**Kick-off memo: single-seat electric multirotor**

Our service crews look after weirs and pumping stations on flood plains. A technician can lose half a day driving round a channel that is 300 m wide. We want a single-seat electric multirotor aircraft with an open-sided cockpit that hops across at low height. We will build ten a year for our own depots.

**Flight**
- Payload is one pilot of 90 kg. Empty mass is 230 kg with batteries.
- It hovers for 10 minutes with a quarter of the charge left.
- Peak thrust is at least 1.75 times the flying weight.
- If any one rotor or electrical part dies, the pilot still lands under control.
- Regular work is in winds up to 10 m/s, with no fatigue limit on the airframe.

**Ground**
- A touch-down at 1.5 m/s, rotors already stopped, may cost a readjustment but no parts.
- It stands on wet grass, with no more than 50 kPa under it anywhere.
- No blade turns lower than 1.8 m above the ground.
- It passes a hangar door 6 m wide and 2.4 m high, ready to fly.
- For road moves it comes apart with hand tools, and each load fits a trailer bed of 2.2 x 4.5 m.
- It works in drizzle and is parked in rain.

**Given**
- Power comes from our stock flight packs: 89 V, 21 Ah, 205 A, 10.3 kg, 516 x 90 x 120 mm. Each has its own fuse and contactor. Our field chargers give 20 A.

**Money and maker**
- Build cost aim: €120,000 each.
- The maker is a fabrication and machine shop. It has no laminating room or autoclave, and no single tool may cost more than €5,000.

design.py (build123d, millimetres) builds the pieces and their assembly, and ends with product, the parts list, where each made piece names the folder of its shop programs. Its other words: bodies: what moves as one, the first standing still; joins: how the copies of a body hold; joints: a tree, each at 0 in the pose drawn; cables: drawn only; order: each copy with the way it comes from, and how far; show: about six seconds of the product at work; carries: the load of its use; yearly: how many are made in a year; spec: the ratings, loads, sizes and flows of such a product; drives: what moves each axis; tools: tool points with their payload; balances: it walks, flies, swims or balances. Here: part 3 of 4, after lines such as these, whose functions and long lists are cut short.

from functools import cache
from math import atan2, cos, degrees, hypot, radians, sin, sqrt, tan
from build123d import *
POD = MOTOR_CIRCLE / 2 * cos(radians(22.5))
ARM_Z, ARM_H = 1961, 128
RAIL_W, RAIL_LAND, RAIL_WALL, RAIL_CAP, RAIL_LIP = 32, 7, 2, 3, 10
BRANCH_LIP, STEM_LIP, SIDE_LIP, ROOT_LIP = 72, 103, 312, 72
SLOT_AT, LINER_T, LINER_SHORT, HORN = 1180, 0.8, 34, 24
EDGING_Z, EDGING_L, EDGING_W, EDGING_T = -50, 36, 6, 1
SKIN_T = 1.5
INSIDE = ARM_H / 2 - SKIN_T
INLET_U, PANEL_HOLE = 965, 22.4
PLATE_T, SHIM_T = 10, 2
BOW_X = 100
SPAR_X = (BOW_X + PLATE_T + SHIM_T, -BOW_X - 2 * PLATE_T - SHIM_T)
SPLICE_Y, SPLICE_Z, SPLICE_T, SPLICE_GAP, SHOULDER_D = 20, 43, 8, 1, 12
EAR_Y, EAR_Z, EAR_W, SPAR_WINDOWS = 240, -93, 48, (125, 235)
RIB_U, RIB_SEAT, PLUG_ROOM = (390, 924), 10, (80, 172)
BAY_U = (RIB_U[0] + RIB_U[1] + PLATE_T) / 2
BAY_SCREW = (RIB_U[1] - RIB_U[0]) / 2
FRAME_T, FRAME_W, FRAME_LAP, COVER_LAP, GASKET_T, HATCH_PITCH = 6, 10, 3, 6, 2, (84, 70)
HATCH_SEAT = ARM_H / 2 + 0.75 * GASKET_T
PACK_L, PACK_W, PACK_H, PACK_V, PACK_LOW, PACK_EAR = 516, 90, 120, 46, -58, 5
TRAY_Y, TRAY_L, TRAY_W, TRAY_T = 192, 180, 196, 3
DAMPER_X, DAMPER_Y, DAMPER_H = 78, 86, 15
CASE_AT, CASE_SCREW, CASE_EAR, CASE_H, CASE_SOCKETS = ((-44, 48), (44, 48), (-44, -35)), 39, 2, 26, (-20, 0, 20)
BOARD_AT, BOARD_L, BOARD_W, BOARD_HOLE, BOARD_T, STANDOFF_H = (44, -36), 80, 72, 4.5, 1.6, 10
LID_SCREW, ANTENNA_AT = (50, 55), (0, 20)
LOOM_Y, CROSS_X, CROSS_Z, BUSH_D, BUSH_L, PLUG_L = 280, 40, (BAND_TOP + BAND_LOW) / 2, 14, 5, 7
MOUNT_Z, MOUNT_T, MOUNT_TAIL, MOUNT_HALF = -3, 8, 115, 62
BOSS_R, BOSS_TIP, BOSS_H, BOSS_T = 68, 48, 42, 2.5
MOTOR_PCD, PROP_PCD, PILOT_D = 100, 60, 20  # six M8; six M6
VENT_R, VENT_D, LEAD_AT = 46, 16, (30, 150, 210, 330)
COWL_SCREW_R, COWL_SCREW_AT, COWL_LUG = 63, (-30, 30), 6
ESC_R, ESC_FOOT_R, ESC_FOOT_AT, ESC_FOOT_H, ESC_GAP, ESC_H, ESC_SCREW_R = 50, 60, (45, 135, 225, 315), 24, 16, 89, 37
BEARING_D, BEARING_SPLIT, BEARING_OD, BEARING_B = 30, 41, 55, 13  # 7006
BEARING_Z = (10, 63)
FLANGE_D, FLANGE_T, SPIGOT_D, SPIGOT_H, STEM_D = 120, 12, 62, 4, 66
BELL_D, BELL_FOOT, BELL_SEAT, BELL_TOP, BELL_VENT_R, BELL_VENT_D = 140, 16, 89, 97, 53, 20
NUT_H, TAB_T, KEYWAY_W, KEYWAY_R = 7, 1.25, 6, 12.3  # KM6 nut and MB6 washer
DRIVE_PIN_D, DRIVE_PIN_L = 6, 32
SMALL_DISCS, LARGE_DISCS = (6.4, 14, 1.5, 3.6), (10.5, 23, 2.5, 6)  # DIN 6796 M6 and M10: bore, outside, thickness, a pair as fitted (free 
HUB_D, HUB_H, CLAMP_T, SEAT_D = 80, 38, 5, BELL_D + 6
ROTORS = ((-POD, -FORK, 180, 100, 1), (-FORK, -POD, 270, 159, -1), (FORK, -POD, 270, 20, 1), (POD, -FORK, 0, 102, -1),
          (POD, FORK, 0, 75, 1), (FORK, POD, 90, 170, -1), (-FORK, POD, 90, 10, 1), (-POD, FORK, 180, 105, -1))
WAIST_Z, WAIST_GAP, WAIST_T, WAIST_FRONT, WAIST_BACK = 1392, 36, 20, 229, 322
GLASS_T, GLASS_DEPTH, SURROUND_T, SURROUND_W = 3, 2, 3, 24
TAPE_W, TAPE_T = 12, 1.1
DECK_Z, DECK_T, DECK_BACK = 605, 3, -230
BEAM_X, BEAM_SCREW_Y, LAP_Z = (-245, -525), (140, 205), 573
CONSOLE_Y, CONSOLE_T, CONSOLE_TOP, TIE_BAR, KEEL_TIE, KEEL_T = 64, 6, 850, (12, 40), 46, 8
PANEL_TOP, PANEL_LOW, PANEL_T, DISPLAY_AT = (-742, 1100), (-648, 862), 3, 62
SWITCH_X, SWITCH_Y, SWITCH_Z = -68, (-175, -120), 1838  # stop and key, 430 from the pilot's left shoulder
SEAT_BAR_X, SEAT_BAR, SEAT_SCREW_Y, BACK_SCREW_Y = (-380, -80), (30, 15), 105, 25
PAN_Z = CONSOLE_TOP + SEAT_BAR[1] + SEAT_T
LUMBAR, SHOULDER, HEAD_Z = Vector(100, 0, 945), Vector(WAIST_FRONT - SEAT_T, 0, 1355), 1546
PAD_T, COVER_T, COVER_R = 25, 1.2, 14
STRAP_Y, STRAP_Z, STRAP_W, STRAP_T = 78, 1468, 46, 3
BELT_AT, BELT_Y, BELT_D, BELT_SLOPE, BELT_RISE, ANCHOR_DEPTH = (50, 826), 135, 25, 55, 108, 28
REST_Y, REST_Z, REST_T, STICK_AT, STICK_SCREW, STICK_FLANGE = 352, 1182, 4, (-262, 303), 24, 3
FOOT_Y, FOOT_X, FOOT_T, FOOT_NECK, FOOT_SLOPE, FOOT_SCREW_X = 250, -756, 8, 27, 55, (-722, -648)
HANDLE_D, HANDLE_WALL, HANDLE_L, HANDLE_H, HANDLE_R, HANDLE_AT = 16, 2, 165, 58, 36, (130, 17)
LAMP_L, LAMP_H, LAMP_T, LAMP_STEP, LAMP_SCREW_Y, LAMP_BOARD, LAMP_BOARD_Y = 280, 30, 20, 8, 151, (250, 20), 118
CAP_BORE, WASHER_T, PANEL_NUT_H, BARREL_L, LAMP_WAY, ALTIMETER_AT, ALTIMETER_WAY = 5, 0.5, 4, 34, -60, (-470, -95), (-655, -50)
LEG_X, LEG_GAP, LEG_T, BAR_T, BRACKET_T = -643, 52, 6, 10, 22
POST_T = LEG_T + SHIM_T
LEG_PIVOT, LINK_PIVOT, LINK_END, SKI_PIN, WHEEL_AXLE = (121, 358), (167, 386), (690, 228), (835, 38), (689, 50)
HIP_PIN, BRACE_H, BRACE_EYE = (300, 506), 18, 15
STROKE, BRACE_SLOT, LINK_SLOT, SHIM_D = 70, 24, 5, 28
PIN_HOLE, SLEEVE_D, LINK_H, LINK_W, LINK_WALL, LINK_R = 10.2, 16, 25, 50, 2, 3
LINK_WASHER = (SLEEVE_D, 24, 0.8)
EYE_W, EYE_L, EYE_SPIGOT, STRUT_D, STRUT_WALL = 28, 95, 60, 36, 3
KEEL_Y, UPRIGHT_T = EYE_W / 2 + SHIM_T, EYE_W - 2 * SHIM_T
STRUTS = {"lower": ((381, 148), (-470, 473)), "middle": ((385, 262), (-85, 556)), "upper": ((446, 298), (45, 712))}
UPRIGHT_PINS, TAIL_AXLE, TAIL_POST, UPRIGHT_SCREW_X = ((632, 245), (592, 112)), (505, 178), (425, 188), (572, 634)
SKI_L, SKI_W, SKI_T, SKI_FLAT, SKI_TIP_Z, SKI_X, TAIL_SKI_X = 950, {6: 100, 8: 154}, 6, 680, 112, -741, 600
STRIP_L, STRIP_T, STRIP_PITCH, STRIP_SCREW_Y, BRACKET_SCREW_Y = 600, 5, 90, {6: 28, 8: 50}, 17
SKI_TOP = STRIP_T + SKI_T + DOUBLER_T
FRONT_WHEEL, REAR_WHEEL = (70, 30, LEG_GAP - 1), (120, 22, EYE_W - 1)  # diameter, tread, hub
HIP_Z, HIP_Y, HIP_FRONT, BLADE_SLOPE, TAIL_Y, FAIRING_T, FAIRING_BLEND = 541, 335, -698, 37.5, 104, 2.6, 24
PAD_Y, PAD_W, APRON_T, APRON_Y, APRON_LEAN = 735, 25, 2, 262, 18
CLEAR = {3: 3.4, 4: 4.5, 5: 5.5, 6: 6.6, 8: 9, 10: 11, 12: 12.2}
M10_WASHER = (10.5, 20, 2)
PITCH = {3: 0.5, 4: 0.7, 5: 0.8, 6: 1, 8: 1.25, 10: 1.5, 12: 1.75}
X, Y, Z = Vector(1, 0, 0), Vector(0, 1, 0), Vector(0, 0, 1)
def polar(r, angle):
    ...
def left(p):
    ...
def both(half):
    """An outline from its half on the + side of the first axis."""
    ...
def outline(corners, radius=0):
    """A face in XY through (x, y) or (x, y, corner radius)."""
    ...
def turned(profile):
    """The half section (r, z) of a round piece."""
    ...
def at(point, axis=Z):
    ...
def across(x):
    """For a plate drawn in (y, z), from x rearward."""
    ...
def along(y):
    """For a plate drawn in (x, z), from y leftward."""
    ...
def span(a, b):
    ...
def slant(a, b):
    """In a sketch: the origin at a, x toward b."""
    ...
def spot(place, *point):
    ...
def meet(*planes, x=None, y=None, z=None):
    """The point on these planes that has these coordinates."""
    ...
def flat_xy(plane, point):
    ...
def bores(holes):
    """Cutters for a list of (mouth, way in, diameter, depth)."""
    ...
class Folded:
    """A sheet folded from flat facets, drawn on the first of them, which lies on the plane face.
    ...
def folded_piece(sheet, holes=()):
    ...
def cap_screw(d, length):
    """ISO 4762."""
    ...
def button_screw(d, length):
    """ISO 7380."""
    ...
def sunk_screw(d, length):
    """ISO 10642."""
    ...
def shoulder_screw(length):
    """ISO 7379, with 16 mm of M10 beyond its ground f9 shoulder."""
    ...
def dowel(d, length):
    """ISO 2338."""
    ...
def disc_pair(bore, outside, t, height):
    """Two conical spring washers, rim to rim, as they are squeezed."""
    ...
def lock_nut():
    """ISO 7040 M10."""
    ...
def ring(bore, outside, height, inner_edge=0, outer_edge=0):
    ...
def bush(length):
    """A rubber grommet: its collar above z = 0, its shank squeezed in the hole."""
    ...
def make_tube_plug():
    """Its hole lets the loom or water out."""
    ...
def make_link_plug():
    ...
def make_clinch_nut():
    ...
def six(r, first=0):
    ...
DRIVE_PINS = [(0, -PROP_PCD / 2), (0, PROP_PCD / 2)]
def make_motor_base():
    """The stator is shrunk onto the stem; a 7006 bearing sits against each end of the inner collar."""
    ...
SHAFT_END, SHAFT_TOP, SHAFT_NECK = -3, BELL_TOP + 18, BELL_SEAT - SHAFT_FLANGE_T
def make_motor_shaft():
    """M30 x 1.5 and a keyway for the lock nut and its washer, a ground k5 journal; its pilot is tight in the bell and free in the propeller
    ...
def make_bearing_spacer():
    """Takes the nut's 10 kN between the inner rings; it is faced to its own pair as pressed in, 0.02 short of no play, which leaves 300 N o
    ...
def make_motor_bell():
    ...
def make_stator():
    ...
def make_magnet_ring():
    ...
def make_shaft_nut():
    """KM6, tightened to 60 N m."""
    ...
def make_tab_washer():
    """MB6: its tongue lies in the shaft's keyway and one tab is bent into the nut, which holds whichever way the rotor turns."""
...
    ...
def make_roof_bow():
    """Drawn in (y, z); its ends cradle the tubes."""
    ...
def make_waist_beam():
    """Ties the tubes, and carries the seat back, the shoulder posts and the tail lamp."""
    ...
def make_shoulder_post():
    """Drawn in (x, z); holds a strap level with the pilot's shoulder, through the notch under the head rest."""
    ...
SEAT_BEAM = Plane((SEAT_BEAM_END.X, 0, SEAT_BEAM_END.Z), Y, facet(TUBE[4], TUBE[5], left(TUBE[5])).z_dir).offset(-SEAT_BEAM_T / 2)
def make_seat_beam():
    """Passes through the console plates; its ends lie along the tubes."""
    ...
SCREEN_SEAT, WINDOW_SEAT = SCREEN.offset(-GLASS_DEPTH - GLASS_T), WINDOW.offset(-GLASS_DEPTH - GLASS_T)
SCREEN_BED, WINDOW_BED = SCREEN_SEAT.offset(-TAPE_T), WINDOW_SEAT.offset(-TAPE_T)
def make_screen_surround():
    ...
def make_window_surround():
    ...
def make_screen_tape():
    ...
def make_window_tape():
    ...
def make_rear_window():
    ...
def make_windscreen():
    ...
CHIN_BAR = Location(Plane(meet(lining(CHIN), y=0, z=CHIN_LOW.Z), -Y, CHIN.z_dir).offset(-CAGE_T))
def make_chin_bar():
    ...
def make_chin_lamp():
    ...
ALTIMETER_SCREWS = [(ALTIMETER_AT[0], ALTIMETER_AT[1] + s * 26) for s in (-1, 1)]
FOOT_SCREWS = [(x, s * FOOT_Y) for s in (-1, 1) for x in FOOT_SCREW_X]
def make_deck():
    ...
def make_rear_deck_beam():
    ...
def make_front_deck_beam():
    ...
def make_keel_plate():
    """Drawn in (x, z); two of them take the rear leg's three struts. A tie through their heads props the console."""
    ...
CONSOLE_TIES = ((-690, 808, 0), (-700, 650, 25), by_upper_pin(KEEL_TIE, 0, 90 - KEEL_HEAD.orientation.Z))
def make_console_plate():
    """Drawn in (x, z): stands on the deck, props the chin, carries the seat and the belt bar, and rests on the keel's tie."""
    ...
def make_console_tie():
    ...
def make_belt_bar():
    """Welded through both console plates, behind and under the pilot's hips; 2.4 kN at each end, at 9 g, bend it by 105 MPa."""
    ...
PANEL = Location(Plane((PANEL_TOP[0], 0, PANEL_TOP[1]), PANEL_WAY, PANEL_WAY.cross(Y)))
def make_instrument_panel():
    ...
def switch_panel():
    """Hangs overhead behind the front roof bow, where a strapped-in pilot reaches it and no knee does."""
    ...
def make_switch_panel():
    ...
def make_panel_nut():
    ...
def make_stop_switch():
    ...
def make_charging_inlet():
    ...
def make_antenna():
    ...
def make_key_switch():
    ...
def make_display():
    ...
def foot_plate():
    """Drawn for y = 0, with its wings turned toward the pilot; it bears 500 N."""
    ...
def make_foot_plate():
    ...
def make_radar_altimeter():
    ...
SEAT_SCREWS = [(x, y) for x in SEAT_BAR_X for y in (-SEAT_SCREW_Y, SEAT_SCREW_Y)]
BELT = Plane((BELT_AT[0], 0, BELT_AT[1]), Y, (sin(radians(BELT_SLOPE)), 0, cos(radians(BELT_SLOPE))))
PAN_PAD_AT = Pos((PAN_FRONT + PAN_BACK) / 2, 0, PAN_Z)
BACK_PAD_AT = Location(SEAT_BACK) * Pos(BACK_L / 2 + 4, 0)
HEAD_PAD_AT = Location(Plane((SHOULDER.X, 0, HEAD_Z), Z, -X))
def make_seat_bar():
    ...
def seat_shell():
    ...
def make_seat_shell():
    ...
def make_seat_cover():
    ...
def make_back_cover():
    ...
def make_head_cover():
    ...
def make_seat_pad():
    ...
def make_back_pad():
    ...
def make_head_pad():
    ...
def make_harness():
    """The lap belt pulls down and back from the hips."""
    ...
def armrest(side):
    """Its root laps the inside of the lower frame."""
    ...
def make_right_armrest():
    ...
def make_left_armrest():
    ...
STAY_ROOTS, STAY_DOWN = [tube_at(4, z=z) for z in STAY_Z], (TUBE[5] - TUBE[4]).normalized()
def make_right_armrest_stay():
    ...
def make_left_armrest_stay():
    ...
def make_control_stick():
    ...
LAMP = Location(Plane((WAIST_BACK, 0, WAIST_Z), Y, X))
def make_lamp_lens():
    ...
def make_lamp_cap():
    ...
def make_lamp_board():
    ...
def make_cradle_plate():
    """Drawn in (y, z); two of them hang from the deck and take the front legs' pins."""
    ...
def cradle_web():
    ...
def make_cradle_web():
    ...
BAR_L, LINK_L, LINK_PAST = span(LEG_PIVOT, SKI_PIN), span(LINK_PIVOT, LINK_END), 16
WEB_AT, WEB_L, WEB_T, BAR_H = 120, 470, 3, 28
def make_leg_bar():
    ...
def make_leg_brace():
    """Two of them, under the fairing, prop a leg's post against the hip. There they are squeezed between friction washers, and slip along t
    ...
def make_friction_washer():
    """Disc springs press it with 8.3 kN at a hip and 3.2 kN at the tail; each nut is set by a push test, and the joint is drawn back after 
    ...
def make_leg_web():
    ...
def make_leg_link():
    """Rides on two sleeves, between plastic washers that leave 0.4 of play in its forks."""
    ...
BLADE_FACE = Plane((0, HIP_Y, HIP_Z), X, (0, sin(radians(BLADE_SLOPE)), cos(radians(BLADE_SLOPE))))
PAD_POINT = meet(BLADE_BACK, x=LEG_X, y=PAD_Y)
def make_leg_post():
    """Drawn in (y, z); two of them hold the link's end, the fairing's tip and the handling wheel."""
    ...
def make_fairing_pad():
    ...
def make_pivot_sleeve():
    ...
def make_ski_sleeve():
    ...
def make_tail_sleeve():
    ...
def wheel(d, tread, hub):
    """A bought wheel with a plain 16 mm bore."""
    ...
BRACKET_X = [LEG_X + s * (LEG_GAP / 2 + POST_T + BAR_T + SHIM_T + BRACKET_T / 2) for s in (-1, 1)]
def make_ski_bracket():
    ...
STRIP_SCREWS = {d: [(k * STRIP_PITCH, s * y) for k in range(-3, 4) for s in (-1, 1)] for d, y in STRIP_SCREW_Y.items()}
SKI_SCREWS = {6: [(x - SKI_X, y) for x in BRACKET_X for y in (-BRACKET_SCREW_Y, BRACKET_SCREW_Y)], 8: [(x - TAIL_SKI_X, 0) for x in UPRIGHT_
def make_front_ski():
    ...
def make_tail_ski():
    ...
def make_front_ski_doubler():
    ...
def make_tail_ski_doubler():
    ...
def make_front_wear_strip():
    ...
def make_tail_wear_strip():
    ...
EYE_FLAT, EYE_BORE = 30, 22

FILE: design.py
EYE_PROFILE = [(0, -16), (11, -16), (17, -10), (17, EYE_FLAT), (20, EYE_FLAT + 6), (20, EYE_L - 12), (23, EYE_L - 9), (23, EYE_L), (STRUT_D / 2 - STRUT_WALL - 0.1, EYE_L), (STRUT_D / 2 - STRUT_WALL - 0.1, EYE_L + EYE_SPIGOT - 1),
               (STRUT_D / 2 - STRUT_WALL - 1, EYE_L + EYE_SPIGOT), (EYE_BORE / 2, EYE_L + EYE_SPIGOT), (EYE_BORE / 2, EYE_FLAT + 10), (0, EYE_FLAT + 10)]
EYE_HOLE = [((EYE_W / 2, 0, 0), -X, PIN_HOLE, EYE_W)]


def make_strut_eye():
    """Its spigot is bonded into the strut, which bears on the collar. A skid of 1.3 kN sideways at the tail ski bends the upper strut by 260 MPa and its spigot by 350."""
    with BuildPart() as piece:
        revolve(turned(EYE_PROFILE), Axis.Z)
        with Locations(*((s * (EYE_W / 2 + 5), 0, EYE_FLAT - 25) for s in (-1, 1))):
            Box(10, 40, 50, mode=Mode.SUBTRACT)
        add(bores(EYE_HOLE), mode=Mode.SUBTRACT)
    return piece.part


def strut_length(name):
    return span(*STRUTS[name]) - 2 * EYE_L


def make_lower_strut():
    return ring(STRUT_D - 2 * STRUT_WALL, STRUT_D, strut_length("lower"))


def make_middle_strut():
    return ring(STRUT_D - 2 * STRUT_WALL, STRUT_D, strut_length("middle"))


def make_upper_strut():
    return ring(STRUT_D - 2 * STRUT_WALL, STRUT_D, strut_length("upper"))


def strut_place(name, end):
    """The pin at that end, z along the strut, x along the pin."""
    a, b = (Vector(x, 0, z) for x, z in STRUTS[name][::-1 if end else 1])
    return Location(Plane(a, Y, b - a))


CHEEK_PINS = [*(pins[0] for pins in STRUTS.values()), *UPRIGHT_PINS, TAIL_AXLE]


def make_tail_cheek():
    """Drawn in (x, z); two of them join struts, upright and tail wheel."""
    (ax, az), (bx, bz), (cx, cz), (dx, dz), (ex, ez), (wx, wz) = CHEEK_PINS
    with BuildPart() as piece:
        with BuildSketch():
            add(outline([(ax - 18, az - 17), (ex + 14, ez - 22), (dx + 22, dz + 12), (cx + 40, cz - 8), (cx - 6, cz + 23), (bx - 18, bz + 12)], 17))
            add(outline([(wx + 2, 258), (dx - 20, dz - 10), (ex - 2, ez + 26), (wx + 32, wz - 34), (wx + 26, wz + 10), (wx + 2, wz + 28)], 8), mode=Mode.SUBTRACT)
            add(outline([(TAIL_POST[0] + 22, TAIL_POST[1] - 28), (wx - 26, wz - 24), (wx - 26, 256), (bx + 30, bz - 16), (TAIL_POST[0] + 22, TAIL_POST[1] + 22)], 8), mode=Mode.SUBTRACT)
            with Locations(*CHEEK_PINS):
                Circle(PIN_HOLE / 2, mode=Mode.SUBTRACT)
            with Locations((cx - 12, cz - 29), (wx - 15, cz - 26)):
                Circle(6, mode=Mode.SUBTRACT)
        extrude(amount=LEG_T)
    return piece.part


POST_L = TAIL_Y - FAIRING_T - EYE_W / 2 - LEG_T
POST_PROFILE = [(0, 0), (7.5, 0), (8, 0.5), (8, POST_L - 0.5), (7.5, POST_L), (2.5, POST_L), (2.5, POST_L - 14), (0, POST_L - 14)]


def make_fairing_post():
    with BuildPart() as piece:
        revolve(turned(POST_PROFILE), Axis.Z)
    return piece.part


UPRIGHT_TAPS = [((x, SKI_TOP, UPRIGHT_T / 2), Y, 8, 20) for x in UPRIGHT_SCREW_X]


def upright_outline():
    (tx, tz), (lx, lz) = UPRIGHT_PINS
    return outline([(545, SKI_TOP), (660, SKI_TOP), (660, SKI_TOP + 14, 8), (647, 85, 60), (tx + 17, tz + 16, 16), (tx - 17, tz + 18, 16), (lx + 14, lz + 45, 20), (lx - 20, lz + 12, 16), (lx - 18, 60, 30), (545, SKI_TOP + 14, 8)])


def upright_windows():
    """One in its foot, and a slot under each pin."""
    return [outline([(608, 50), (636, 50), (634, 86), (608, 86)], 9), *(Pos(x, z - STROKE / 2) * SlotCenterToCenter(STROKE, PIN_HOLE, rotation=90).face() for x, z in UPRIGHT_PINS)]


def make_tail_upright():
    """Squeezed between friction washers by the cheeks, which slip down its slots at 3.8 kN."""
    windows = upright_windows()
    with BuildPart() as piece:
        extrude(upright_outline(), UPRIGHT_T)
        for window in windows:  # slots
            extrude(window, UPRIGHT_T, mode=Mode.SUBTRACT)
        add(bores(UPRIGHT_TAPS), mode=Mode.SUBTRACT)
    return piece.part


# Leg fairing: one formed sheet from the front leg's tip over the hip to the tail, drawn on the plane of its blade.

APRON = Plane((HIP_FRONT, 0, HIP_Z), -Y, (-cos(radians(APRON_LEAN)), 0, sin(radians(APRON_LEAN))))
FAIRING_CROWN = [Plane.XY.offset(HIP_Z), BLADE_FACE, APRON, Plane((HIP_FRONT, HIP_Y, HIP_Z), z_dir=(-0.95, 0.19, 0.25)), Plane((-40, 110, 522), z_dir=(0.5, 0.12, 0.85))]
FAIRING_FLANKS = [Plane((-478, HIP_Y, HIP_Z), z_dir=(0.78, 0.46, 0.36)), Plane((-440, HIP_Y, 535), z_dir=(0.46, 0.78, 0.43)), Plane((0, TAIL_Y, 0), z_dir=Y)]
FAIRING_EDGE = [(-712, 238, 497, 3), (-713, 322, 494, 40), (-706, 812, 163, 20), (-588, 812, 163, 20), (-497, 452, 412, 50), (-281, 300, 428, 300), (-50, 163, 428, 60), (40, 110, 378, 200), (500, TAIL_Y, 112, 40), (606, TAIL_Y, 112, 10),
                (600, 62, 150, 10), (-20, 56, 518, 60), (-130, 70, HIP_Z, 100), (-590, 160, HIP_Z, 20), (-600, 252, HIP_Z, 12), (-688, 252, HIP_Z, 6)]
FAIRING_ROWS = [*range(-730, -670, 4), *range(-670, -400, 10), *range(-400, 641, 20)]
FAIRING_COLUMNS = range(-240, 637, 12)


@cache
def fairing_height():
    """The height of the outer face, or of one at some depth under it, over the blade's plane: the crown's planes blended, and the flanks flowing into each other."""
    crown, sides = ([(*BLADE_FACE.to_local_coords(BLADE_FACE.origin + f.z_dir), f.z_dir.dot(f.origin - BLADE_FACE.origin)) for f in planes] for planes in (FAIRING_CROWN, FAIRING_FLANKS))

    def blend(a, b, k):
        return max(a, b) + max(k - abs(a - b), 0) ** 2 / (4 * k)

    def outside(x, y, z):
        leg, hip, tail = (a * x + b * y + c * z - d for a, b, c, d in sides)
        gap = -blend(blend(-leg, -hip, 2 * FAIRING_BLEND), -tail, 2 * FAIRING_BLEND)
        for a, b, c, d in crown:
            gap = blend(gap, a * x + b * y + c * z - d, FAIRING_BLEND)
        return gap

    def height(x, y, depth):
        z = 0
        for _ in range(12):
            here = outside(x, y, z)
            slope = [(outside(x + dx, y + dy, z + dz) - here) / 0.01 for dx, dy, dz in ((0.01, 0, 0), (0, 0.01, 0), (0, 0, 0.01))]
            step = (here + depth * hypot(*slope)) / slope[2]
            z -= step
            if abs(step) < 1e-4:
                break
        return z

    return height


def fairing_curve(x, depth, side):
    return Edge.make_spline([(side * x, y, fairing_height()(x, y, depth)) for y in FAIRING_COLUMNS], parameters=list(FAIRING_COLUMNS))


def fairing_trim(side):
    return outline([(side * flat_xy(BLADE_FACE, Vector(x, y, z))[0], flat_xy(BLADE_FACE, Vector(x, y, z))[1], r) for x, y, z, r in FAIRING_EDGE])


FAIRING_SCREWS = [(Vector(x + PLATE_T / 2, y, HIP_Z - FAIRING_T), -Z) for x, y in zip(BEAM_X, BEAM_SCREW_Y)] + [(PAD_POINT + BLADE_FACE.z_dir * FAIRING_T, BLADE_FACE.z_dir), (Vector(TAIL_POST[0], TAIL_Y, TAIL_POST[1]), Y)]


def fairing_holes(side):
    local = lambda p: Vector(side * BLADE_FACE.to_local_coords(p).X, *tuple(BLADE_FACE.to_local_coords(p))[1:])
    return [(local(p + out), local(p) - local(p + out), CLEAR[5], FAIRING_T + 2) for p, out in FAIRING_SCREWS]


@cache
def make_right_leg_fairing():
    sections = []
    for x in FAIRING_ROWS:
        outer, inner = fairing_curve(x, 0, 1), fairing_curve(x, FAIRING_T, 1)
        sections.append(Wire([outer, Edge.make_line(outer @ 1, inner @ 1), inner, Edge.make_line(inner @ 0, outer @ 0)]))
    with BuildPart() as piece:
        add(Solid.make_loft(sections))
        extrude(fairing_trim(1), 900, both=True, mode=Mode.INTERSECT)
        add(bores(fairing_holes(1)), mode=Mode.SUBTRACT)
    return piece.part


def make_left_leg_fairing():
    with BuildPart() as piece:
        add(make_right_leg_fairing())
        mirror(about=Plane.YZ, mode=Mode.REPLACE)
    return piece.part


@cache
def apron():
    """Bridges the two fairings in front of the cradle."""
    face, top = APRON.offset(APRON_T), HIP_Z + APRON_T
    brow, hem, back = meet(face, y=APRON_Y, z=top), meet(face, y=APRON_Y, z=495), Vector(LEG_X - LEG_GAP / 2 - LEG_T, APRON_Y, top)
    return Folded(face, [(symmetric([brow, hem]), 0), (symmetric([brow, back]), 8)], APRON_T, 0, [(hem, 3)])


def make_apron():
    return folded_piece(apron())


# ---------------------------------------------------------------- places; the left side comes first

def grid(*levels):
    """Every place of the first list, times every place of the next, and so on."""
    places = [Location()]
    for level in levels:
        places = [a * b for a in places for b in level]
    return places


def seats(points, z=0, axis=Z):
    return [at((x, y, z), axis) for x, y in points]


def placed(piece, *levels):
    return [place * piece for place in grid(*levels)]


def pinned(pins):
    """Places of the bolts and of their nuts, from (middle of the stack, way to the head, grip)."""
    return [at(p + way * grip / 2, way) for p, way, grip in pins], [at(p - way * grip / 2, -way) for p, way, grip in pins]


def raised(places, by):
    return grid(places, [Pos(0, 0, by)])


SIGNS = (-1, 1)
HALVES = [Pos(0, 0, ARM_Z) * Rot(0, 0, 180), Pos(0, 0, ARM_Z)]
BAYS = grid(HALVES, STEMS, [Pos(BAY_U, 0)])
PACKS = grid(BAYS, [Pos(0, s * PACK_V) for s in SIGNS])
TRAYS = grid(HALVES, [Pos(0, TRAY_Y, DAMPER_H - INSIDE)])
CASES = grid(TRAYS, seats(CASE_AT, TRAY_T))
BOARDS = grid(TRAYS, [Pos(*BOARD_AT, STANDOFF_H)])
LIDS = grid(HALVES, [Pos(0, TRAY_Y)])
ANTENNAS = grid(LIDS, seats([ANTENNA_AT], ARM_H / 2 + SKIN_T))
INLETS = grid(HALVES, STEMS, seats([(INLET_U, s * PACK_V) for s in SIGNS], -ARM_H / 2, -Z))
TIPS = [Pos(x, y, ARM_Z) * Rot(0, 0, way) for x, y, way, _, _ in ROTORS]
MOTORS = grid(TIPS, [Pos(0, 0, MOUNT_Z)])
MOUNTS = grid(MOTORS, [Pos(0, 0, -MOUNT_T)])
CONTROLLERS = [mount * Rot(0, 0, 0 if k % 2 else 180) for k, mount in enumerate(MOUNTS)]  # their power terminals face the crotch rail
BOSSES = raised(CONTROLLERS, MOUNT_T - MOUNT_Z)
SHAFTS = [Pos(x, y, ARM_Z + MOUNT_Z) * Rot(0, 0, angle) for x, y, _, angle, _ in ROTORS]
BEARINGS = grid(MOTORS, [Pos(0, 0, z) for z in BEARING_Z])
BOWS = [across(-BOW_X - PLATE_T), across(BOW_X)]
HUB_LINKS = [across(x + dx) * Pos(0, ARM_Z) for x in SPAR_X for dx in (-SPLICE_T, PLATE_T)]
HUB_BOLTS, HUB_WASHERS = pinned([(Vector(x + PLATE_T / 2, y, ARM_Z + z), X * way, PLATE_T + 2 * SPLICE_T) for x, way in zip(SPAR_X, (1, -1)) for y, z in both(SPLICE_BOLTS)])
EAR_BOLTS, EAR_WASHERS = pinned([(Vector(way * (BOW_X + PLATE_T + SHIM_T / 2), EAR_Y * s, ARM_Z + EAR_Z), -X * way, 2 * PLATE_T + SHIM_T) for s in SIGNS for way in SIGNS])

HANDLE_FEET = grid([handle_place(s) for s in SIGNS], [Location(), Pos(HANDLE_L, 0)])
BACK_SCREWS = [at((SHOULDER.X, s * BACK_SCREW_Y, WAIST_Z), -X) for s in SIGNS]
SHOULDER_ENDS = [at((SHOULDER.X - STRAP_T, s * STRAP_Y, STRAP_Z), -X) for s in SIGNS]
LAP_ENDS = [at(BELT.origin + Y * s * (BELT_Y + STRAP_T), Y * s) for s in SIGNS]
STICKS = [Pos(STICK_AT[0], s * STICK_AT[1], REST_Z) for s in SIGNS]
DISPLAY = PANEL * Pos(DISPLAY_AT, 0, PANEL_T)
STOP, KEY = seats([(SWITCH_X, y) for y in SWITCH_Y], SWITCH_Z, -Z)
LAMP_ENDS = grid([LAMP], [Pos(s * LAMP_SCREW_Y, 0) for s in SIGNS])
LAMP_POSTS = grid([LAMP], [Pos(s * LAMP_BOARD_Y, 0) for s in SIGNS])

TUBE_BUSHES = [at(mouth, -way) for s in SIGNS for mouth, way, _, _ in tube_holes(s)]
TUBE_PLUGS = [at(flip(TUBE[a]), flip(TUBE[a] - TUBE[b])) for flip in (left, Vector) for a, b in ((0, 1), (-1, -2))]
HUB_BUSHES = grid(HALVES, [at((0, LOOM_Y, -ARM_H / 2), -Z), *(at((s * CROSS_X, ROOT_LIP - RAIL_W, CROSS_Z), -Y) for s in SIGNS)])

LEGS = [Pos(2 * LEG_X, 0) * Rot(0, 0, 180), Location()]
INNER, CRADLE, MIDDLE, OUTER = (LEG_GAP / 2 + t for t in (0, LEG_T, POST_T, POST_T + BAR_T))
LINKS = grid(LEGS, [across(LEG_X - LINK_W / 2) * slant(LINK_PIVOT, LINK_END)])
LINK_PLUGS = grid(LINKS, [Location(Plane((s, 0, LINK_W / 2), Y, way)) for s, way in ((-LINK_PAST, -X), (LINK_L + LINK_PAST, X))])
LINK_SIDES = grid(LINKS, [at((s, 0, z), way) for z, way in ((0, -Z), (LINK_W, Z)) for s in (0, LINK_L)])
WHEELS = grid(LEGS, [across(LEG_X) * Pos(*WHEEL_AXLE)])
SKIS = [*(Pos(SKI_X, s * SKI_PIN[0]) for s in SIGNS), Pos(TAIL_SKI_X, 0)]
FAIRINGS = [Location(Plane(left(BLADE_FACE.origin), -X, left(BLADE_FACE.z_dir))), Location(BLADE_FACE)]
FAIRING_SEATS = [*(at(left(p), left(out)) for p, out in FAIRING_SCREWS), *(at(p, out) for p, out in FAIRING_SCREWS)]
TAIL_PLATES = [along(-EYE_W / 2), along(EYE_W / 2 + LEG_T)]

KEEL_PLATES = [along(-KEEL_Y), along(KEEL_Y + KEEL_T)]
TAIL_WHEEL = along(0) * Pos(*TAIL_AXLE)


def leg_pins(points, half):
    return pinned([(Vector(LEG_X, s * y, z), -X, 2 * half) for s in SIGNS for y, z in points])


def leg_washers(point, *faces):
    """On the faces that lie so far to each side of a front leg's middle."""
    return [at((LEG_X + way * face, s * point[0], point[1]), X * way) for s in SIGNS for face in faces for way in SIGNS]


def tail_pins(points, grip):
    return pinned([(Vector(x, 0, z), -Y, grip) for x, z in points])


def tail_washers(points, face):
    return [at((x, s * face, z), Y * s) for s in SIGNS for x, z in points]


KEEL_PINS = [pins[1] for pins in STRUTS.values()]
PIVOT_BOLTS, PIVOT_NUTS = leg_pins([LEG_PIVOT, LINK_END], OUTER)
HIP_BOLTS, HIP_SPRINGS = leg_pins([HIP_PIN], OUTER + SHIM_T)
LINK_BOLTS, LINK_NUTS = leg_pins([LINK_PIVOT], CRADLE)
AXLE_BOLTS, AXLE_NUTS = leg_pins([WHEEL_AXLE], MIDDLE)
SKI_BOLTS, SKI_NUTS = leg_pins([SKI_PIN], OUTER + SHIM_T + BRACKET_T)
KEEL_BOLTS, KEEL_NUTS = tail_pins(KEEL_PINS, 2 * (KEEL_Y + KEEL_T))
TAIL_BOLTS, TAIL_NUTS = tail_pins([pin for pin in CHEEK_PINS if pin not in UPRIGHT_PINS], EYE_W + 2 * LEG_T)
SLIP_BOLTS, SLIP_SPRINGS = tail_pins(UPRIGHT_PINS, EYE_W + 2 * LEG_T)

if __name__ == "__main__":
    assembly = Compound(children=[
        *placed(make_deck(), [Pos(0, 0, DECK_Z)]),  # Deck
        *placed(make_keel_plate(), KEEL_PLATES),  # Keel plate
        *placed(make_rear_deck_beam(), [across(BEAM_X[0])]),  # Rear deck beam
        *placed(make_front_deck_beam(), [across(BEAM_X[1])]),  # Front deck beam
        *placed(make_cradle_plate(), [across(LEG_X - CRADLE), across(LEG_X + INNER)]),  # Cradle plate
        *placed(make_cradle_web(), [cradle_web().place]),  # Cradle web
        *placed(make_apron(), [apron().place]),  # Apron
        *placed(make_deck_rim(), [deck_rim().place]),  # Deck rim
        *placed(make_lower_frame(), [lower_frame().place]),  # Lower frame
        *placed(make_rear_frame(), [rear_frame().place]),  # Rear frame
        *placed(make_screen_frame(), [screen_frame().place]),  # Screen frame
        *placed(make_left_cage_tube()),  # Left cage tube
        *placed(make_right_cage_tube()),  # Right cage tube
        *placed(bush(BUSH_L), TUBE_BUSHES + HUB_BUSHES + seats([ALTIMETER_WAY], DECK_Z + DECK_T)),  # Cable bush
        *placed(make_tube_plug(), TUBE_PLUGS),  # Tube plug
        *placed(make_roof_bow(), BOWS),  # Roof bow
        *placed(make_waist_beam(), [Pos(0, 0, WAIST_Z - WAIST_T / 2)]),  # Waist beam
        *placed(make_shoulder_post(), [along(s * STRAP_Y + WAIST_T / 2) for s in SIGNS]),  # Shoulder post
        *placed(make_seat_beam(), [Location(SEAT_BEAM)]),  # Seat beam
        *placed(make_console_plate(), [along(-CONSOLE_Y), along(CONSOLE_Y + CONSOLE_T)]),  # Console plate
        *placed(make_console_tie(), [Pos(x, 0, z) * Rot(0, lean, 0) for x, z, lean in CONSOLE_TIES]),  # Console tie
        *placed(make_instrument_panel(), [PANEL]),  # Instrument panel
        *placed(make_switch_panel(), [switch_panel().place]),  # Switch panel
        *placed(make_belt_bar(), [Pos(BELT.origin)]),  # Belt bar
        *placed(make_chin_bar(), [CHIN_BAR]),  # Chin bar
        *placed(make_seat_bar(), [Pos(x, 0, CONSOLE_TOP) for x in SEAT_BAR_X]),  # Seat bar
        *placed(make_grab_handle(), [handle_place(s) for s in SIGNS]),  # Grab handle
        *placed(make_handle_foot(), HANDLE_FEET),  # Handle foot
        *placed(make_left_armrest(), [armrest(-1).place]),  # Left armrest
        *placed(make_right_armrest(), [armrest(1).place]),  # Right armrest
        *placed(make_left_armrest_stay(), [Pos(left(p)) for p in STAY_ROOTS]),  # Left armrest stay
        *placed(make_right_armrest_stay(), [Pos(p) for p in STAY_ROOTS]),  # Right armrest stay
        *placed(make_screen_surround(), [Location(SCREEN_BED.offset(-SURROUND_T))]),  # Screen surround
        *placed(make_window_surround(), [Location(WINDOW_BED.offset(-SURROUND_T))]),  # Window surround
        *placed(make_screen_tape(), [Location(SCREEN_BED)]),  # Screen tape
        *placed(make_window_tape(), [Location(WINDOW_BED)]),  # Window tape
        *placed(make_windscreen(), [Location(SCREEN_SEAT)]),  # Windscreen
        *placed(make_rear_window(), [Location(WINDOW_SEAT)]),  # Rear window
        *placed(make_chin_lamp(), [Location(Plane(CHIN_LAMP, -Y, CHIN.z_dir))]),  # Chin lamp
        *placed(make_lamp_lens(), [LAMP]),  # Lamp lens
        *placed(make_lamp_cap(), LAMP_ENDS, [Pos(0, 0, LAMP_STEP)]),  # Lamp cap
        *placed(cap_screw(4, 25), LAMP_ENDS, [Pos(0, 0, LAMP_T - CAP_BORE)]),  # Lamp screw
        *placed(ring(3.2, 7, WASHER_T), LAMP_POSTS),  # Lamp washer
        *placed(make_lamp_board(), [LAMP * Pos(0, 0, WASHER_T)]),  # Lamp board
        *placed(button_screw(3, 8), LAMP_POSTS, [Pos(0, 0, WASHER_T + BOARD_T)]),  # Lamp board screw
        *placed(make_foot_plate(), [Pos(0, s * FOOT_Y) * foot_plate().place for s in SIGNS]),  # Foot plate
        *placed(make_clinch_nut(), seats(FOOT_SCREWS, DECK_Z, -Z)),  # Clinch nut
        *placed(button_screw(6, 16), seats(FOOT_SCREWS, DECK_Z + DECK_T + FOOT_T)),  # Foot plate screw
        *placed(make_radar_altimeter(), [Pos(*ALTIMETER_AT, DECK_Z)]),  # Radar altimeter
        *placed(button_screw(4, 10), seats(ALTIMETER_SCREWS, DECK_Z + DECK_T)),  # Altimeter screw
        *placed(make_display(), [DISPLAY]),  # Display
        *placed(make_key_switch(), [KEY]),  # Key switch
        *placed(make_stop_switch(), [STOP]),  # Stop switch
        *placed(make_panel_nut(), [DISPLAY, KEY, STOP], [at((0, 0, -PANEL_T), -Z)]),  # Panel nut
        *placed(make_control_stick(), STICKS),  # Control stick
        *placed(button_screw(4, 8), STICKS, seats(both([(STICK_SCREW, 0)]), STICK_FLANGE)),  # Stick screw
        *placed(make_seat_shell(), [seat_shell().place]),  # Seat shell
        *placed(button_screw(8, 16), seats(SEAT_SCREWS, PAN_Z) + BACK_SCREWS),  # Seat screw
        *placed(make_seat_pad(), [PAN_PAD_AT]),  # Seat pad
        *placed(make_seat_cover(), [PAN_PAD_AT]),  # Seat cover
        *placed(make_back_pad(), [BACK_PAD_AT]),  # Back pad
        *placed(make_back_cover(), [BACK_PAD_AT]),  # Back cover
        *placed(make_head_pad(), [HEAD_PAD_AT, HEAD_PAD_AT * Pos(0, 0, PAD_T)]),  # Head pad
        *placed(make_head_cover(), [HEAD_PAD_AT]),  # Head cover
        *placed(make_harness()),  # Harness
        *placed(ring(*M10_WASHER), SHOULDER_ENDS + LAP_ENDS),  # Harness washer
        *placed(button_screw(10, 25), raised(SHOULDER_ENDS, M10_WASHER[2])),  # Shoulder bolt
        *placed(button_screw(10, 25), raised(LAP_ENDS, M10_WASHER[2])),  # Lap bolt

        *placed(make_leg_bar(), LEGS, [across(LEG_X - OUTER), across(LEG_X + MIDDLE)], [slant(LEG_PIVOT, SKI_PIN)]),  # Leg bar
        *placed(make_leg_brace(), LEGS, [across(LEG_X - OUTER), across(LEG_X + MIDDLE)], [slant(HIP_PIN, LINK_END)]),  # Leg brace
        *placed(make_leg_web(), LEGS, [across(LEG_X) * slant(LEG_PIVOT, SKI_PIN) * Pos(WEB_AT, WEB_T / 2) * Rot(90, 0, 0)]),  # Leg web
        *placed(make_leg_post(), LEGS, [across(LEG_X - MIDDLE), across(LEG_X + INNER)]),  # Leg post
        *placed(make_fairing_pad(), LEGS, [Location(Plane(PAD_POINT, X, BLADE_FACE.z_dir).offset(-LEG_T))]),  # Fairing pad
        *placed(make_leg_link(), LINKS),  # Leg link
        *placed(make_link_plug(), LINK_PLUGS),  # Link plug
        *placed(ring(*LINK_WASHER), LINK_SIDES),  # Link washer
        *placed(make_pivot_sleeve(), LEGS, [across(LEG_X - INNER)], [Pos(*pin) for pin in (LEG_PIVOT, HIP_PIN, WHEEL_AXLE, LINK_PIVOT, LINK_END)]),  # Pivot sleeve
        *placed(make_ski_sleeve(), LEGS, [across(LEG_X - MIDDLE) * Pos(*SKI_PIN)]),  # Ski sleeve
        *placed(wheel(*FRONT_WHEEL), WHEELS),  # Front wheel
        *placed(make_ski_bracket(), LEGS, [across(x - BRACKET_T / 2) for x in BRACKET_X], [Pos(SKI_PIN[0], SKI_TOP)]),  # Ski bracket
        *placed(make_front_ski(), SKIS[:2], [Pos(0, 0, STRIP_T)]),  # Front ski
        *placed(make_tail_ski(), SKIS[2:], [Pos(0, 0, STRIP_T)]),  # Tail ski
        *placed(make_front_ski_doubler(), SKIS[:2], [Pos(0, 0, STRIP_T + SKI_T)]),  # Front ski doubler
        *placed(make_tail_ski_doubler(), SKIS[2:], [Pos(0, 0, STRIP_T + SKI_T)]),  # Tail ski doubler
        *placed(make_front_wear_strip(), SKIS[:2]),  # Front wear strip
        *placed(make_tail_wear_strip(), SKIS[2:]),  # Tail wear strip
        *placed(sunk_screw(5, 10), grid(SKIS[:2], seats(STRIP_SCREWS[6], 0, -Z)) + grid(SKIS[2:], seats(STRIP_SCREWS[8], 0, -Z))),  # Strip screw
        *placed(sunk_screw(6, 25), SKIS[:2], seats(SKI_SCREWS[6], STRIP_T, -Z)),  # Bracket screw
        *placed(sunk_screw(8, 25), SKIS[2:], seats(SKI_SCREWS[8], STRIP_T, -Z)),  # Upright screw
        *placed(make_tail_upright(), [along(UPRIGHT_T / 2)]),  # Tail upright
        *placed(make_tail_cheek(), TAIL_PLATES),  # Tail cheek
        *placed(make_fairing_post(), [at((TAIL_POST[0], s * (EYE_W / 2 + LEG_T), TAIL_POST[1]), Y * s) for s in SIGNS]),  # Fairing post
        *placed(make_tail_sleeve(), [TAIL_WHEEL * Pos(0, 0, -EYE_W / 2)]),  # Tail sleeve
        *placed(wheel(*REAR_WHEEL), [TAIL_WHEEL]),  # Tail wheel
        *placed(make_lower_strut(), [strut_place("lower", 0) * Pos(0, 0, EYE_L)]),  # Lower strut
        *placed(make_middle_strut(), [strut_place("middle", 0) * Pos(0, 0, EYE_L)]),  # Middle strut
        *placed(make_upper_strut(), [strut_place("upper", 0) * Pos(0, 0, EYE_L)]),  # Upper strut
        *placed(make_strut_eye(), [strut_place(name, end) for name in STRUTS for end in (0, 1)]),  # Strut eye
        *placed(ring(PIN_HOLE, SHIM_D, SHIM_T), leg_washers(LEG_PIVOT, CRADLE) + leg_washers(SKI_PIN, OUTER) + tail_washers(KEEL_PINS, EYE_W / 2)),  # Fork shim
        *placed(make_friction_washer(), leg_washers(HIP_PIN, CRADLE, OUTER) + tail_washers(UPRIGHT_PINS, UPRIGHT_T / 2)),  # Friction washer
        *placed(cap_screw(10, 110), PIVOT_BOLTS),  # Pivot bolt
        *placed(lock_nut(), PIVOT_NUTS),  # Pivot nut
        *placed(cap_screw(10, 120), HIP_BOLTS),  # Hip bolt
        *placed(cap_screw(10, 80), LINK_BOLTS),  # Link bolt
        *placed(cap_screw(10, 90), AXLE_BOLTS),  # Axle bolt
        *placed(lock_nut(), LINK_NUTS + AXLE_NUTS),  # Link nut
        *placed(cap_screw(10, 150), SKI_BOLTS),  # Ski bolt
        *placed(lock_nut(), SKI_NUTS),  # Ski nut
        *placed(cap_screw(10, 65), KEEL_BOLTS),  # Keel bolt
        *placed(cap_screw(10, 55), TAIL_BOLTS),  # Tail bolt
        *placed(lock_nut(), KEEL_NUTS + TAIL_NUTS),  # Tail nut
        *placed(cap_screw(10, 65), SLIP_BOLTS),  # Slip bolt
        *placed(disc_pair(*LARGE_DISCS), HIP_SPRINGS + SLIP_SPRINGS),  # Slip washer
        *placed(lock_nut(), raised(HIP_SPRINGS + SLIP_SPRINGS, LARGE_DISCS[3])),  # Slip nut
        *placed(make_left_leg_fairing(), FAIRINGS[:1]),  # Left leg fairing
        *placed(make_right_leg_fairing(), FAIRINGS[1:]),  # Right leg fairing
        *placed(button_screw(5, 12), FAIRING_SEATS),  # Fairing screw

        *placed(make_bottom_deck(), HALVES, [Pos(0, 0, -ARM_H / 2)]),  # Bottom deck
        *placed(make_hub_spar(), HALVES, [across(x) for x in SPAR_X]),  # Hub spar
        *placed(make_stem_rib(), HALVES, STEMS, [across(u) for u in RIB_U]),  # Stem rib
        *placed(make_side_rail(), HALVES),  # Side rail
        *placed(make_crotch_rail(), HALVES, [Rot(0, 0, 0), Rot(0, 0, 90)]),  # Crotch rail
        *placed(make_rear_rail(), HALVES),  # Rear rail
        *placed(make_front_rail(), HALVES),  # Front rail
        *placed(make_root_rail(), HALVES, [Location(Plane((SPAR_X[0], ROOT_LIP - RAIL_W / 2, 0), -Y, -X))]),  # Root rail
        *placed(make_hub_deck(), HALVES, [Pos(0, 0, INSIDE)]),  # Hub deck
        *placed(make_fork_plate(), HALVES, STEMS, [Pos(0, 0, INSIDE)]),  # Fork plate
        *placed(make_motor_mount(), MOUNTS),  # Motor mount
        *placed(make_slot_liner(), TIPS, [Pos(SLOT_AT - POD, 0)]),  # Slot liner
        *placed(make_edge_strip(), TIPS, [Pos(-LINER_SHORT, s * (BRANCH_LIP - LINER_T / 2), EDGING_Z) for s in SIGNS]),  # Edge strip
        *placed(make_hatch_frame(), raised(BAYS, HATCH_SEAT - FRAME_T)),  # Hatch frame
        *placed(make_lid_frame(), raised(LIDS, INSIDE - FRAME_T)),  # Lid frame
        *placed(make_hub_link(), HUB_LINKS),  # Hub link
        *placed(shoulder_screw(25), HUB_BOLTS),  # Hub bolt
        *placed(ring(*M10_WASHER), HUB_WASHERS),  # Hub washer
        *placed(lock_nut(), raised(HUB_WASHERS, M10_WASHER[2])),  # Hub nut
        *placed(ring(CLEAR[12], SHIM_D, SHIM_T), raised(EAR_BOLTS, -PLATE_T - SHIM_T)),  # Ear shim
        *placed(shoulder_screw(20), EAR_BOLTS),  # Ear bolt
        *placed(ring(*M10_WASHER), EAR_WASHERS),  # Ear washer
        *placed(lock_nut(), raised(EAR_WASHERS, M10_WASHER[2])),  # Ear nut
        *placed(make_charging_inlet(), INLETS),  # Charging inlet
        *placed(make_antenna(), ANTENNAS),  # Antenna
        *placed(make_panel_nut(), INLETS + ANTENNAS, [at((0, 0, -SKIN_T), -Z)]),  # Skin nut
        *placed(make_battery_pack(), PACKS),  # Battery pack
        *placed(cap_screw(5, 16), PACKS, seats(both([(BAY_SCREW, 0)]), RIB_SEAT + PACK_EAR)),  # Pack screw
        *placed(make_hatch_gasket(), raised(BAYS, ARM_H / 2)),  # Hatch gasket
        *placed(make_battery_hatch(), raised(BAYS, HATCH_SEAT)),  # Battery hatch
        *placed(button_screw(4, 10), BAYS, seats(HATCH_SCREWS, HATCH_SEAT + SKIN_T)),  # Hatch screw
        *placed(make_damper(), TRAYS, seats(DAMPERS, -DAMPER_H)),  # Damper
        *placed(button_screw(4, 6), TRAYS, seats(DAMPERS, -DAMPER_H - SKIN_T, -Z)),  # Damper screw
        *placed(make_avionics_tray(), TRAYS),  # Avionics tray
        *placed(button_screw(4, 8), TRAYS, seats(DAMPERS, TRAY_T)),  # Tray screw
        *placed(make_avionics_case(), [CASES[0], *CASES[3:5]]),  # Flight computer
        *placed(make_avionics_case(), [CASES[1]]),  # Telemetry radio
        *placed(make_avionics_case(), CASES[2::3]),  # Converter
        *placed(button_screw(3, 6), TRAYS, seats(CASE_SCREWS, TRAY_T + CASE_EAR)),  # Case screw
        *placed(ring(3, 4.2, STANDOFF_H), TRAYS, seats(STANDOFFS)),  # Standoff
        *placed(make_contactor_board(), BOARDS),  # Contactor board
        *placed(button_screw(3, 6), BOARDS, seats(BOARD_HOLES, BOARD_T)),  # Board screw
        *placed(make_lid_gasket(), raised(LIDS, INSIDE)),  # Lid gasket
        *placed(make_hub_lid(), raised(LIDS, ARM_H / 2)),  # Hub lid
        *placed(button_screw(4, 10), LIDS, seats(LID_SCREWS, ARM_H / 2 + SKIN_T)),  # Lid screw

        *placed(make_motor_base(), MOTORS),  # Motor base
        *placed(make_stator(), MOTORS),  # Stator
        *placed(ring(BEARING_SPLIT, BEARING_OD, BEARING_B, outer_edge=1), BEARINGS),  # Bearing outer ring
        *placed(ring(BEARING_D, BEARING_SPLIT, BEARING_B, inner_edge=1), BEARINGS),  # Bearing inner ring
        *placed(make_motor_shaft(), SHAFTS),  # Motor shaft
        *placed(make_bearing_spacer(), raised(SHAFTS, BEARING_Z[0] + BEARING_B)),  # Bearing spacer
        *placed(make_tab_washer(), raised(SHAFTS, BEARING_Z[0])),  # Tab washer
        *placed(make_shaft_nut(), raised(SHAFTS, BEARING_Z[0] - TAB_T - NUT_H)),  # Shaft nut
        *placed(dowel(DRIVE_PIN_D, DRIVE_PIN_L), SHAFTS, seats(DRIVE_PINS, SHAFT_NECK)),  # Drive pin
        *placed(make_motor_bell(), SHAFTS),  # Motor bell
        *placed(make_magnet_ring(), SHAFTS),  # Magnet ring
        *placed(make_anticlockwise_propeller(), SHAFTS[::2], [Pos(0, 0, BELL_TOP)]),  # Anticlockwise propeller
        *placed(make_clockwise_propeller(), SHAFTS[1::2], [Pos(0, 0, BELL_TOP)]),  # Clockwise propeller
        *placed(make_clamp_plate(), SHAFTS, [Pos(0, 0, BELL_TOP + HUB_H)]),  # Clamp plate
        *placed(disc_pair(*SMALL_DISCS), SHAFTS, seats(six(PROP_PCD / 2), BELL_TOP + HUB_H + CLAMP_T)),  # Propeller washer
        *placed(cap_screw(6, 65), SHAFTS, seats(six(PROP_PCD / 2), BELL_TOP + HUB_H + CLAMP_T + SMALL_DISCS[3])),  # Propeller bolt
        *placed(cap_screw(8, 20), MOUNTS, seats(six(MOTOR_PCD / 2), 0, -Z)),  # Motor screw
        *placed(bush(MOUNT_T + FLANGE_T), MOUNTS, seats([polar(VENT_R, a) for a in LEAD_AT], 0, -Z)),  # Lead bush
        *placed(make_pod_cowl(), TIPS),  # Pod cowl
        *placed(cap_screw(4, 12), MOUNTS, seats([polar(COWL_SCREW_R, a) for a in COWL_SCREW_AT], -COWL_LUG, -Z)),  # Cowl screw
        *placed(make_speed_controller(), CONTROLLERS),  # Speed controller
        *placed(cap_screw(4, 30), MOUNTS, seats([polar(ESC_FOOT_R, a) for a in ESC_FOOT_AT], -ESC_FOOT_H, -Z)),  # Controller screw
        *placed(make_pod_boss(), BOSSES),  # Pod boss
        *placed(button_screw(4, 10), BOSSES, seats(ESC_SCREWS, BOSS_FLOOR + BOSS_T, -Z)),  # Boss screw
    ])


# ---------------------------------------------------------------- product

SILVER, BLACK, DARK = "#c9ced3 paint", "#17181a paint", "#3a3d42 paint"
PLATE, SHEET = "aluminium 6061-T6", "aluminium 5052-H32"

MADE = [
    (PLATE, BLACK, "Keel plate, Rear deck beam, Front deck beam, Cradle plate, Left cage tube, Right cage tube, Roof bow, Waist beam, Shoulder post, Seat beam, Console plate, Console tie, Seat bar, Belt bar, "
                   "Left armrest stay, Right armrest stay, Leg bar, Leg post, Fairing pad, Leg link, Front ski, Tail ski, Front ski doubler, Tail ski doubler"),
    (PLATE, "black anodised aluminium", "Motor base, Motor bell, Clamp plate"),
    (PLATE, SILVER, "Grab handle, Handle foot, Tail cheek, Fairing post, Hub spar, Stem rib, Hatch frame, Lid frame, Motor mount"),
    (PLATE, "aluminium", "Pivot sleeve, Ski sleeve, Tail sleeve, Leg brace, Ski bracket, Tail upright, Hub link, Bearing spacer"),
    (PLATE, SILVER, "Side rail, Crotch rail, Rear rail, Front rail, Root rail"),
    ("aluminium 7075-T6", BLACK, "Lower strut, Middle strut, Upper strut"),
    ("aluminium 7075-T6", "aluminium", "Strut eye"),
    (SHEET, SILVER, "Apron, Deck rim, Lower frame, Rear frame, Screen frame, Left armrest, Right armrest, Hub deck, Fork plate, Battery hatch, Hub lid"),
    (SHEET, BLACK, "Cradle web, Instrument panel, Switch panel, Chin bar, Screen surround, Window surround, Seat shell, Leg web, Slot liner"),
    (SHEET, DARK, "Deck, Bottom deck"),
    (SHEET, "aluminium", "Foot plate, Avionics tray"),
    ("phosphor bronze", "bronze", "Friction washer"),
    ("alloy steel 42CrMo4", "zinc steel", "Motor shaft"),
    ("ash", BLACK, "Anticlockwise propeller, Clockwise propeller"),
    ("PA12", SILVER, "Pod cowl"),
    ("PA12", BLACK, "Pod boss, Lamp cap"),
    ("ASA", SILVER, "Left leg fairing, Right leg fairing"),
    ("HDPE", "black plastic", "Front wear strip, Tail wear strip"),
    ("PC", "clear", "Windscreen, Rear window"),
    ("acrylic", "#e0141e plastic", "Lamp lens"),
    ("foam", "dark grey foam", "Seat pad, Back pad, Head pad, Hatch gasket, Lid gasket"),
    ("leather", "#1d1e21 leather", "Seat cover, Head cover"),
    ("leather", "#76787c leather", "Back cover"),
    ("FR4", "green plastic", "Contactor board, Lamp board"),
]
STANDARD = {
    "ISO4762 M4x12": "Cowl screw", "ISO4762 M4x25": "Lamp screw", "ISO4762 M4x30": "Controller screw", "ISO4762 M5x16": "Pack screw", "ISO4762 M6x65": "Propeller bolt", "ISO4762 M8x20": "Motor screw",
    "ISO4762 M10x55": "Tail bolt", "ISO4762 M10x65": "Keel bolt, Slip bolt", "ISO4762 M10x80": "Link bolt", "ISO4762 M10x90": "Axle bolt", "ISO4762 M10x110": "Pivot bolt", "ISO4762 M10x120": "Hip bolt",
    "ISO4762 M10x150": "Ski bolt",
    "ISO7380 M3x6": "Case screw, Board screw", "ISO7380 M3x8": "Lamp board screw", "ISO7380 M4x6": "Damper screw", "ISO7380 M4x8": "Stick screw, Tray screw",
    "ISO7380 M4x10": "Altimeter screw, Boss screw, Hatch screw, Lid screw", "ISO7380 M5x12": "Fairing screw", "ISO7380 M6x16": "Foot plate screw", "ISO7380 M8x16": "Seat screw",
    "ISO7380 M10x25": "Shoulder bolt, Lap bolt",
    "ISO10642 M5x10": "Strip screw", "ISO10642 M6x25": "Bracket screw", "ISO10642 M8x25": "Upright screw",
    "ISO7040 M10": "Pivot nut, Link nut, Ski nut, Tail nut, Slip nut, Hub nut, Ear nut", "ISO7089 M10": "Harness washer, Hub washer, Ear washer", "ISO2338 6x32": "Drive pin",
    "CLINCH M6": "Clinch nut", "STANDOFF M3x10": "Standoff", "NYLON M3": "Lamp washer",
}


def thread(d, start, end, pitch=None, male=False):
    return {"male": male, "d": d, "pitch": pitch or PITCH[d], "from": list(start), "to": list(end)}


def unit(name, material, finish, grams, *threads):
    return {"bought": name, "material": material, "finish": finish, "grams": grams, **({"threads": list(threads)} if threads else {})}


MOTOR_KIT = "frameless outrunner motor 135 x 54, 89 V 8 kW, 16 kW peak, with thermistor"
BEARING = "angular-contact ball bearing 7006-2RS 30x55x13"
GLAZING_TAPE = f"double-sided acrylic foam glazing tape {TAPE_W} x {TAPE_T}"
BARREL = thread(22, (0, 0, 0), (0, 0, -16), 1, True)
UNITS = {
    "Stator": unit(MOTOR_KIT, "copper", "copper", 2200),
    "Magnet ring": unit(MOTOR_KIT, "steel", "steel", 900),
    "Bearing outer ring": unit(BEARING, "steel", "steel", 70),
    "Bearing inner ring": unit(BEARING, "steel", "steel", 45),
    "Shaft nut": unit("shaft nut KM6 M30x1.5", "steel", "steel", 43, thread(30, (0, 0, 0), (0, 0, NUT_H), 1.5)),
    "Tab washer": unit("tab washer MB6", "steel", "steel", 8),
    "Propeller washer": unit("pair of conical spring washers DIN 6796 M6", "spring steel", "blackened steel", 2.9),
    "Slip washer": unit("pair of conical spring washers DIN 6796 M10", "spring steel", "blackened steel", 13),
    "Fork shim": unit("laminated peel shim 10.2 x 28 x 2", "aluminium", "aluminium", 2.9),
    "Ear shim": unit("laminated peel shim 12.2 x 28 x 2", "aluminium", "aluminium", 2.7),
    **{name: unit(f"shoulder screw ISO 7379 12 x {length} M10, 12.9, black oxide", "steel", "blackened steel", grams, thread(10, (0, 0, -length), (0, 0, -length - 16), male=True))
       for name, length, grams in (("Hub bolt", 25, 49), ("Ear bolt", 20, 44))},
    "Speed controller": unit("brushless speed controller 150 V 220 A, twin isolated CAN, with fan", "aluminium", "dark grey paint", 1150, *(thread(4, (x, y, -ESC_H), (x, y, 10 - ESC_H)) for x, y in ESC_SCREWS)),
    "Battery pack": unit("lithium-polymer battery pack in a hard case, 24S 89 V 21 Ah 205 A, with protection, thermistor, fuse, precharge, contactor, charging switch and twin isolated CAN",
                         "aluminium", "#24467a paint", 10300),
    "Charging inlet": unit("keyed charging inlet 150 V 25 A with pilot contact and cap, 22 mm mounting", "PA6", "black plastic", 30, BARREL),
    "Flight computer": unit("flight computer 12 V 5 W, with two diode-joined supplies, twin isolated CAN, inertial sensors and barometer", "aluminium", "#c0281e paint", 120),
    "Telemetry radio": unit("telemetry radio 12 V 3 W", "aluminium", "dark grey paint", 110),
    "Antenna": unit("satellite receiver 5 V 1 W with compass and telemetry antenna, 22 mm mounting", "ABS", "black plastic", 80, BARREL),
    "Converter": unit("isolated DC/DC converter 43-160 V to 12 V 8 A, off until its remote input is closed", "aluminium", "aluminium", 180),
    "Damper": unit("rubber damper 15 x 15, M4 both ends", "rubber", "black rubber", 7, thread(4, (0, 0, 0), (0, 0, 6)), thread(4, (0, 0, DAMPER_H), (0, 0, DAMPER_H - 6))),
    "Radar altimeter": unit("radar altimeter 12 V 2 W", "ABS", "black plastic", 110, *(thread(4, (0, y - ALTIMETER_AT[1], 0), (0, y - ALTIMETER_AT[1], -10)) for _, y in ALTIMETER_SCREWS)),
    "Control stick": unit("two-axis force-sensing control stick 12 V, CAN", "ABS", "black plastic", 220),
    "Display": unit("flight display 12 V 4 W, 22 mm mounting", "ABS", "black plastic", 210, BARREL),
    "Key switch": unit("two-pole spring-return key switch 22 mm, 24 V 2 A", "zinc", "chrome", 60, BARREL),
    "Stop switch": unit("guarded emergency stop switch 22 mm, two positive-opening NC poles, 24 V 2 A", "ABS", "#c0281e plastic", 50, BARREL),
    **dict.fromkeys(("Panel nut", "Skin nut"), unit("panel nut M22x1", "brass", "chrome", 5, thread(22, (0, 0, 0), (0, 0, PANEL_NUT_H), 1))),
    "Chin lamp": unit("white LED light bar 12 V 3 W", "PC", "white plastic", 40),
    "Harness": unit("four-point harness with rotary buckle and steel end plates", "fabric", "black fabric", 900),
    "Cable bush": unit("rubber cable grommet 14 x 5", "rubber", "black rubber", 0.5),
    "Lead bush": unit("rubber cable grommet 14 x 20", "rubber", "black rubber", 1),
    "Edge strip": unit("rubber edge strip 2.8 x 7.4 for 0.8 mm sheet, 36 long", "rubber", "black rubber", 0.7),
    "Screen tape": unit(GLAZING_TAPE, "foam", "dark grey foam", 19),
    "Window tape": unit(GLAZING_TAPE, "foam", "dark grey foam", 14),
    "Tube plug": unit("rubber end plug for tube 40 x 3, with cable grommet", "rubber", "black rubber", 5),
    "Link plug": unit("rubber end plug for tube 50 x 25 x 2", "rubber", "black rubber", 4),
    "Link washer": unit("polyamide shim washer 16 x 24 x 0.8", "PA6", "black plastic", 0.2),
    "Front wheel": unit("polyamide wheel 70 x 30, plain bore 16", "PA6", "white plastic", 95),
    "Tail wheel": unit("polyamide wheel 120 x 22, plain bore 16", "PA6", "black plastic", 180),
}
PIECES = {
    **{name: {"folder": name.lower().replace(" ", "_"), "material": material, "finish": finish} for material, finish, names in MADE for name in names.split(", ")},
    **{name: {"bought": size} for size, names in STANDARD.items() for name in names.split(", ")},
    **UNITS,
}
PIECES["Motor shaft"]["threads"] = [thread(30, (0, 0, SHAFT_END), (0, 0, BEARING_Z[0]), 1.5, True)]
for name in ("Deck rim", "Lower frame", "Rear frame", "Screen frame"):
    PIECES[name]["inside"] = BLACK


def lot(name, count=1, k=0):
    """The k-th lot of so many copies."""
    return [f"{name}-{k * count + n + 1}" for n in range(count)]


def joined(how, ones, others):
    return [[a, b, how] for a in ones for b in others]


def put(copies, way=None, travel=0):
    return {"put": copies, **({"from": list(Vector(way).normalized()), "travel": travel} if way else {})}


def led(copies, *moves):
    return {"put": copies, "path": [list(move) for move in moves]}


def each(copies, ways, travel):
    return [put([copy], way, travel) for copy, way in zip(copies, ways)]


def way_of(place, *direction):
    return spot(place, *direction) - place.position


def driven(copies, places, travel):
    """Screws and nuts, each along its own axis."""
    return each(copies, [way_of(place, 0, 0, 1) for place in places], travel)


def group(name, steps):
    return {"group": name, "steps": steps}


def propeller_copy(k):
    return lot("Clockwise propeller" if k % 2 else "Anticlockwise propeller", 1, k // 2)


TUBES, ARMRESTS, SKINS = ["Left cage tube-1", "Right cage tube-1"], ["Left armrest-1", "Right armrest-1"], ["Lower frame-1", "Rear frame-1", "Screen frame-1"]
KEELS, CRADLES, CONSOLES, DECK_BEAMS = lot("Keel plate", 2), lot("Cradle plate", 2), lot("Console plate", 2), ["Rear deck beam-1", "Front deck beam-1"]
STRUT_TUBES, STAYS = [f"{name.capitalize()} strut-1" for name in STRUTS], [lot(f"{side} armrest stay", 2) for side in ("Left", "Right")]
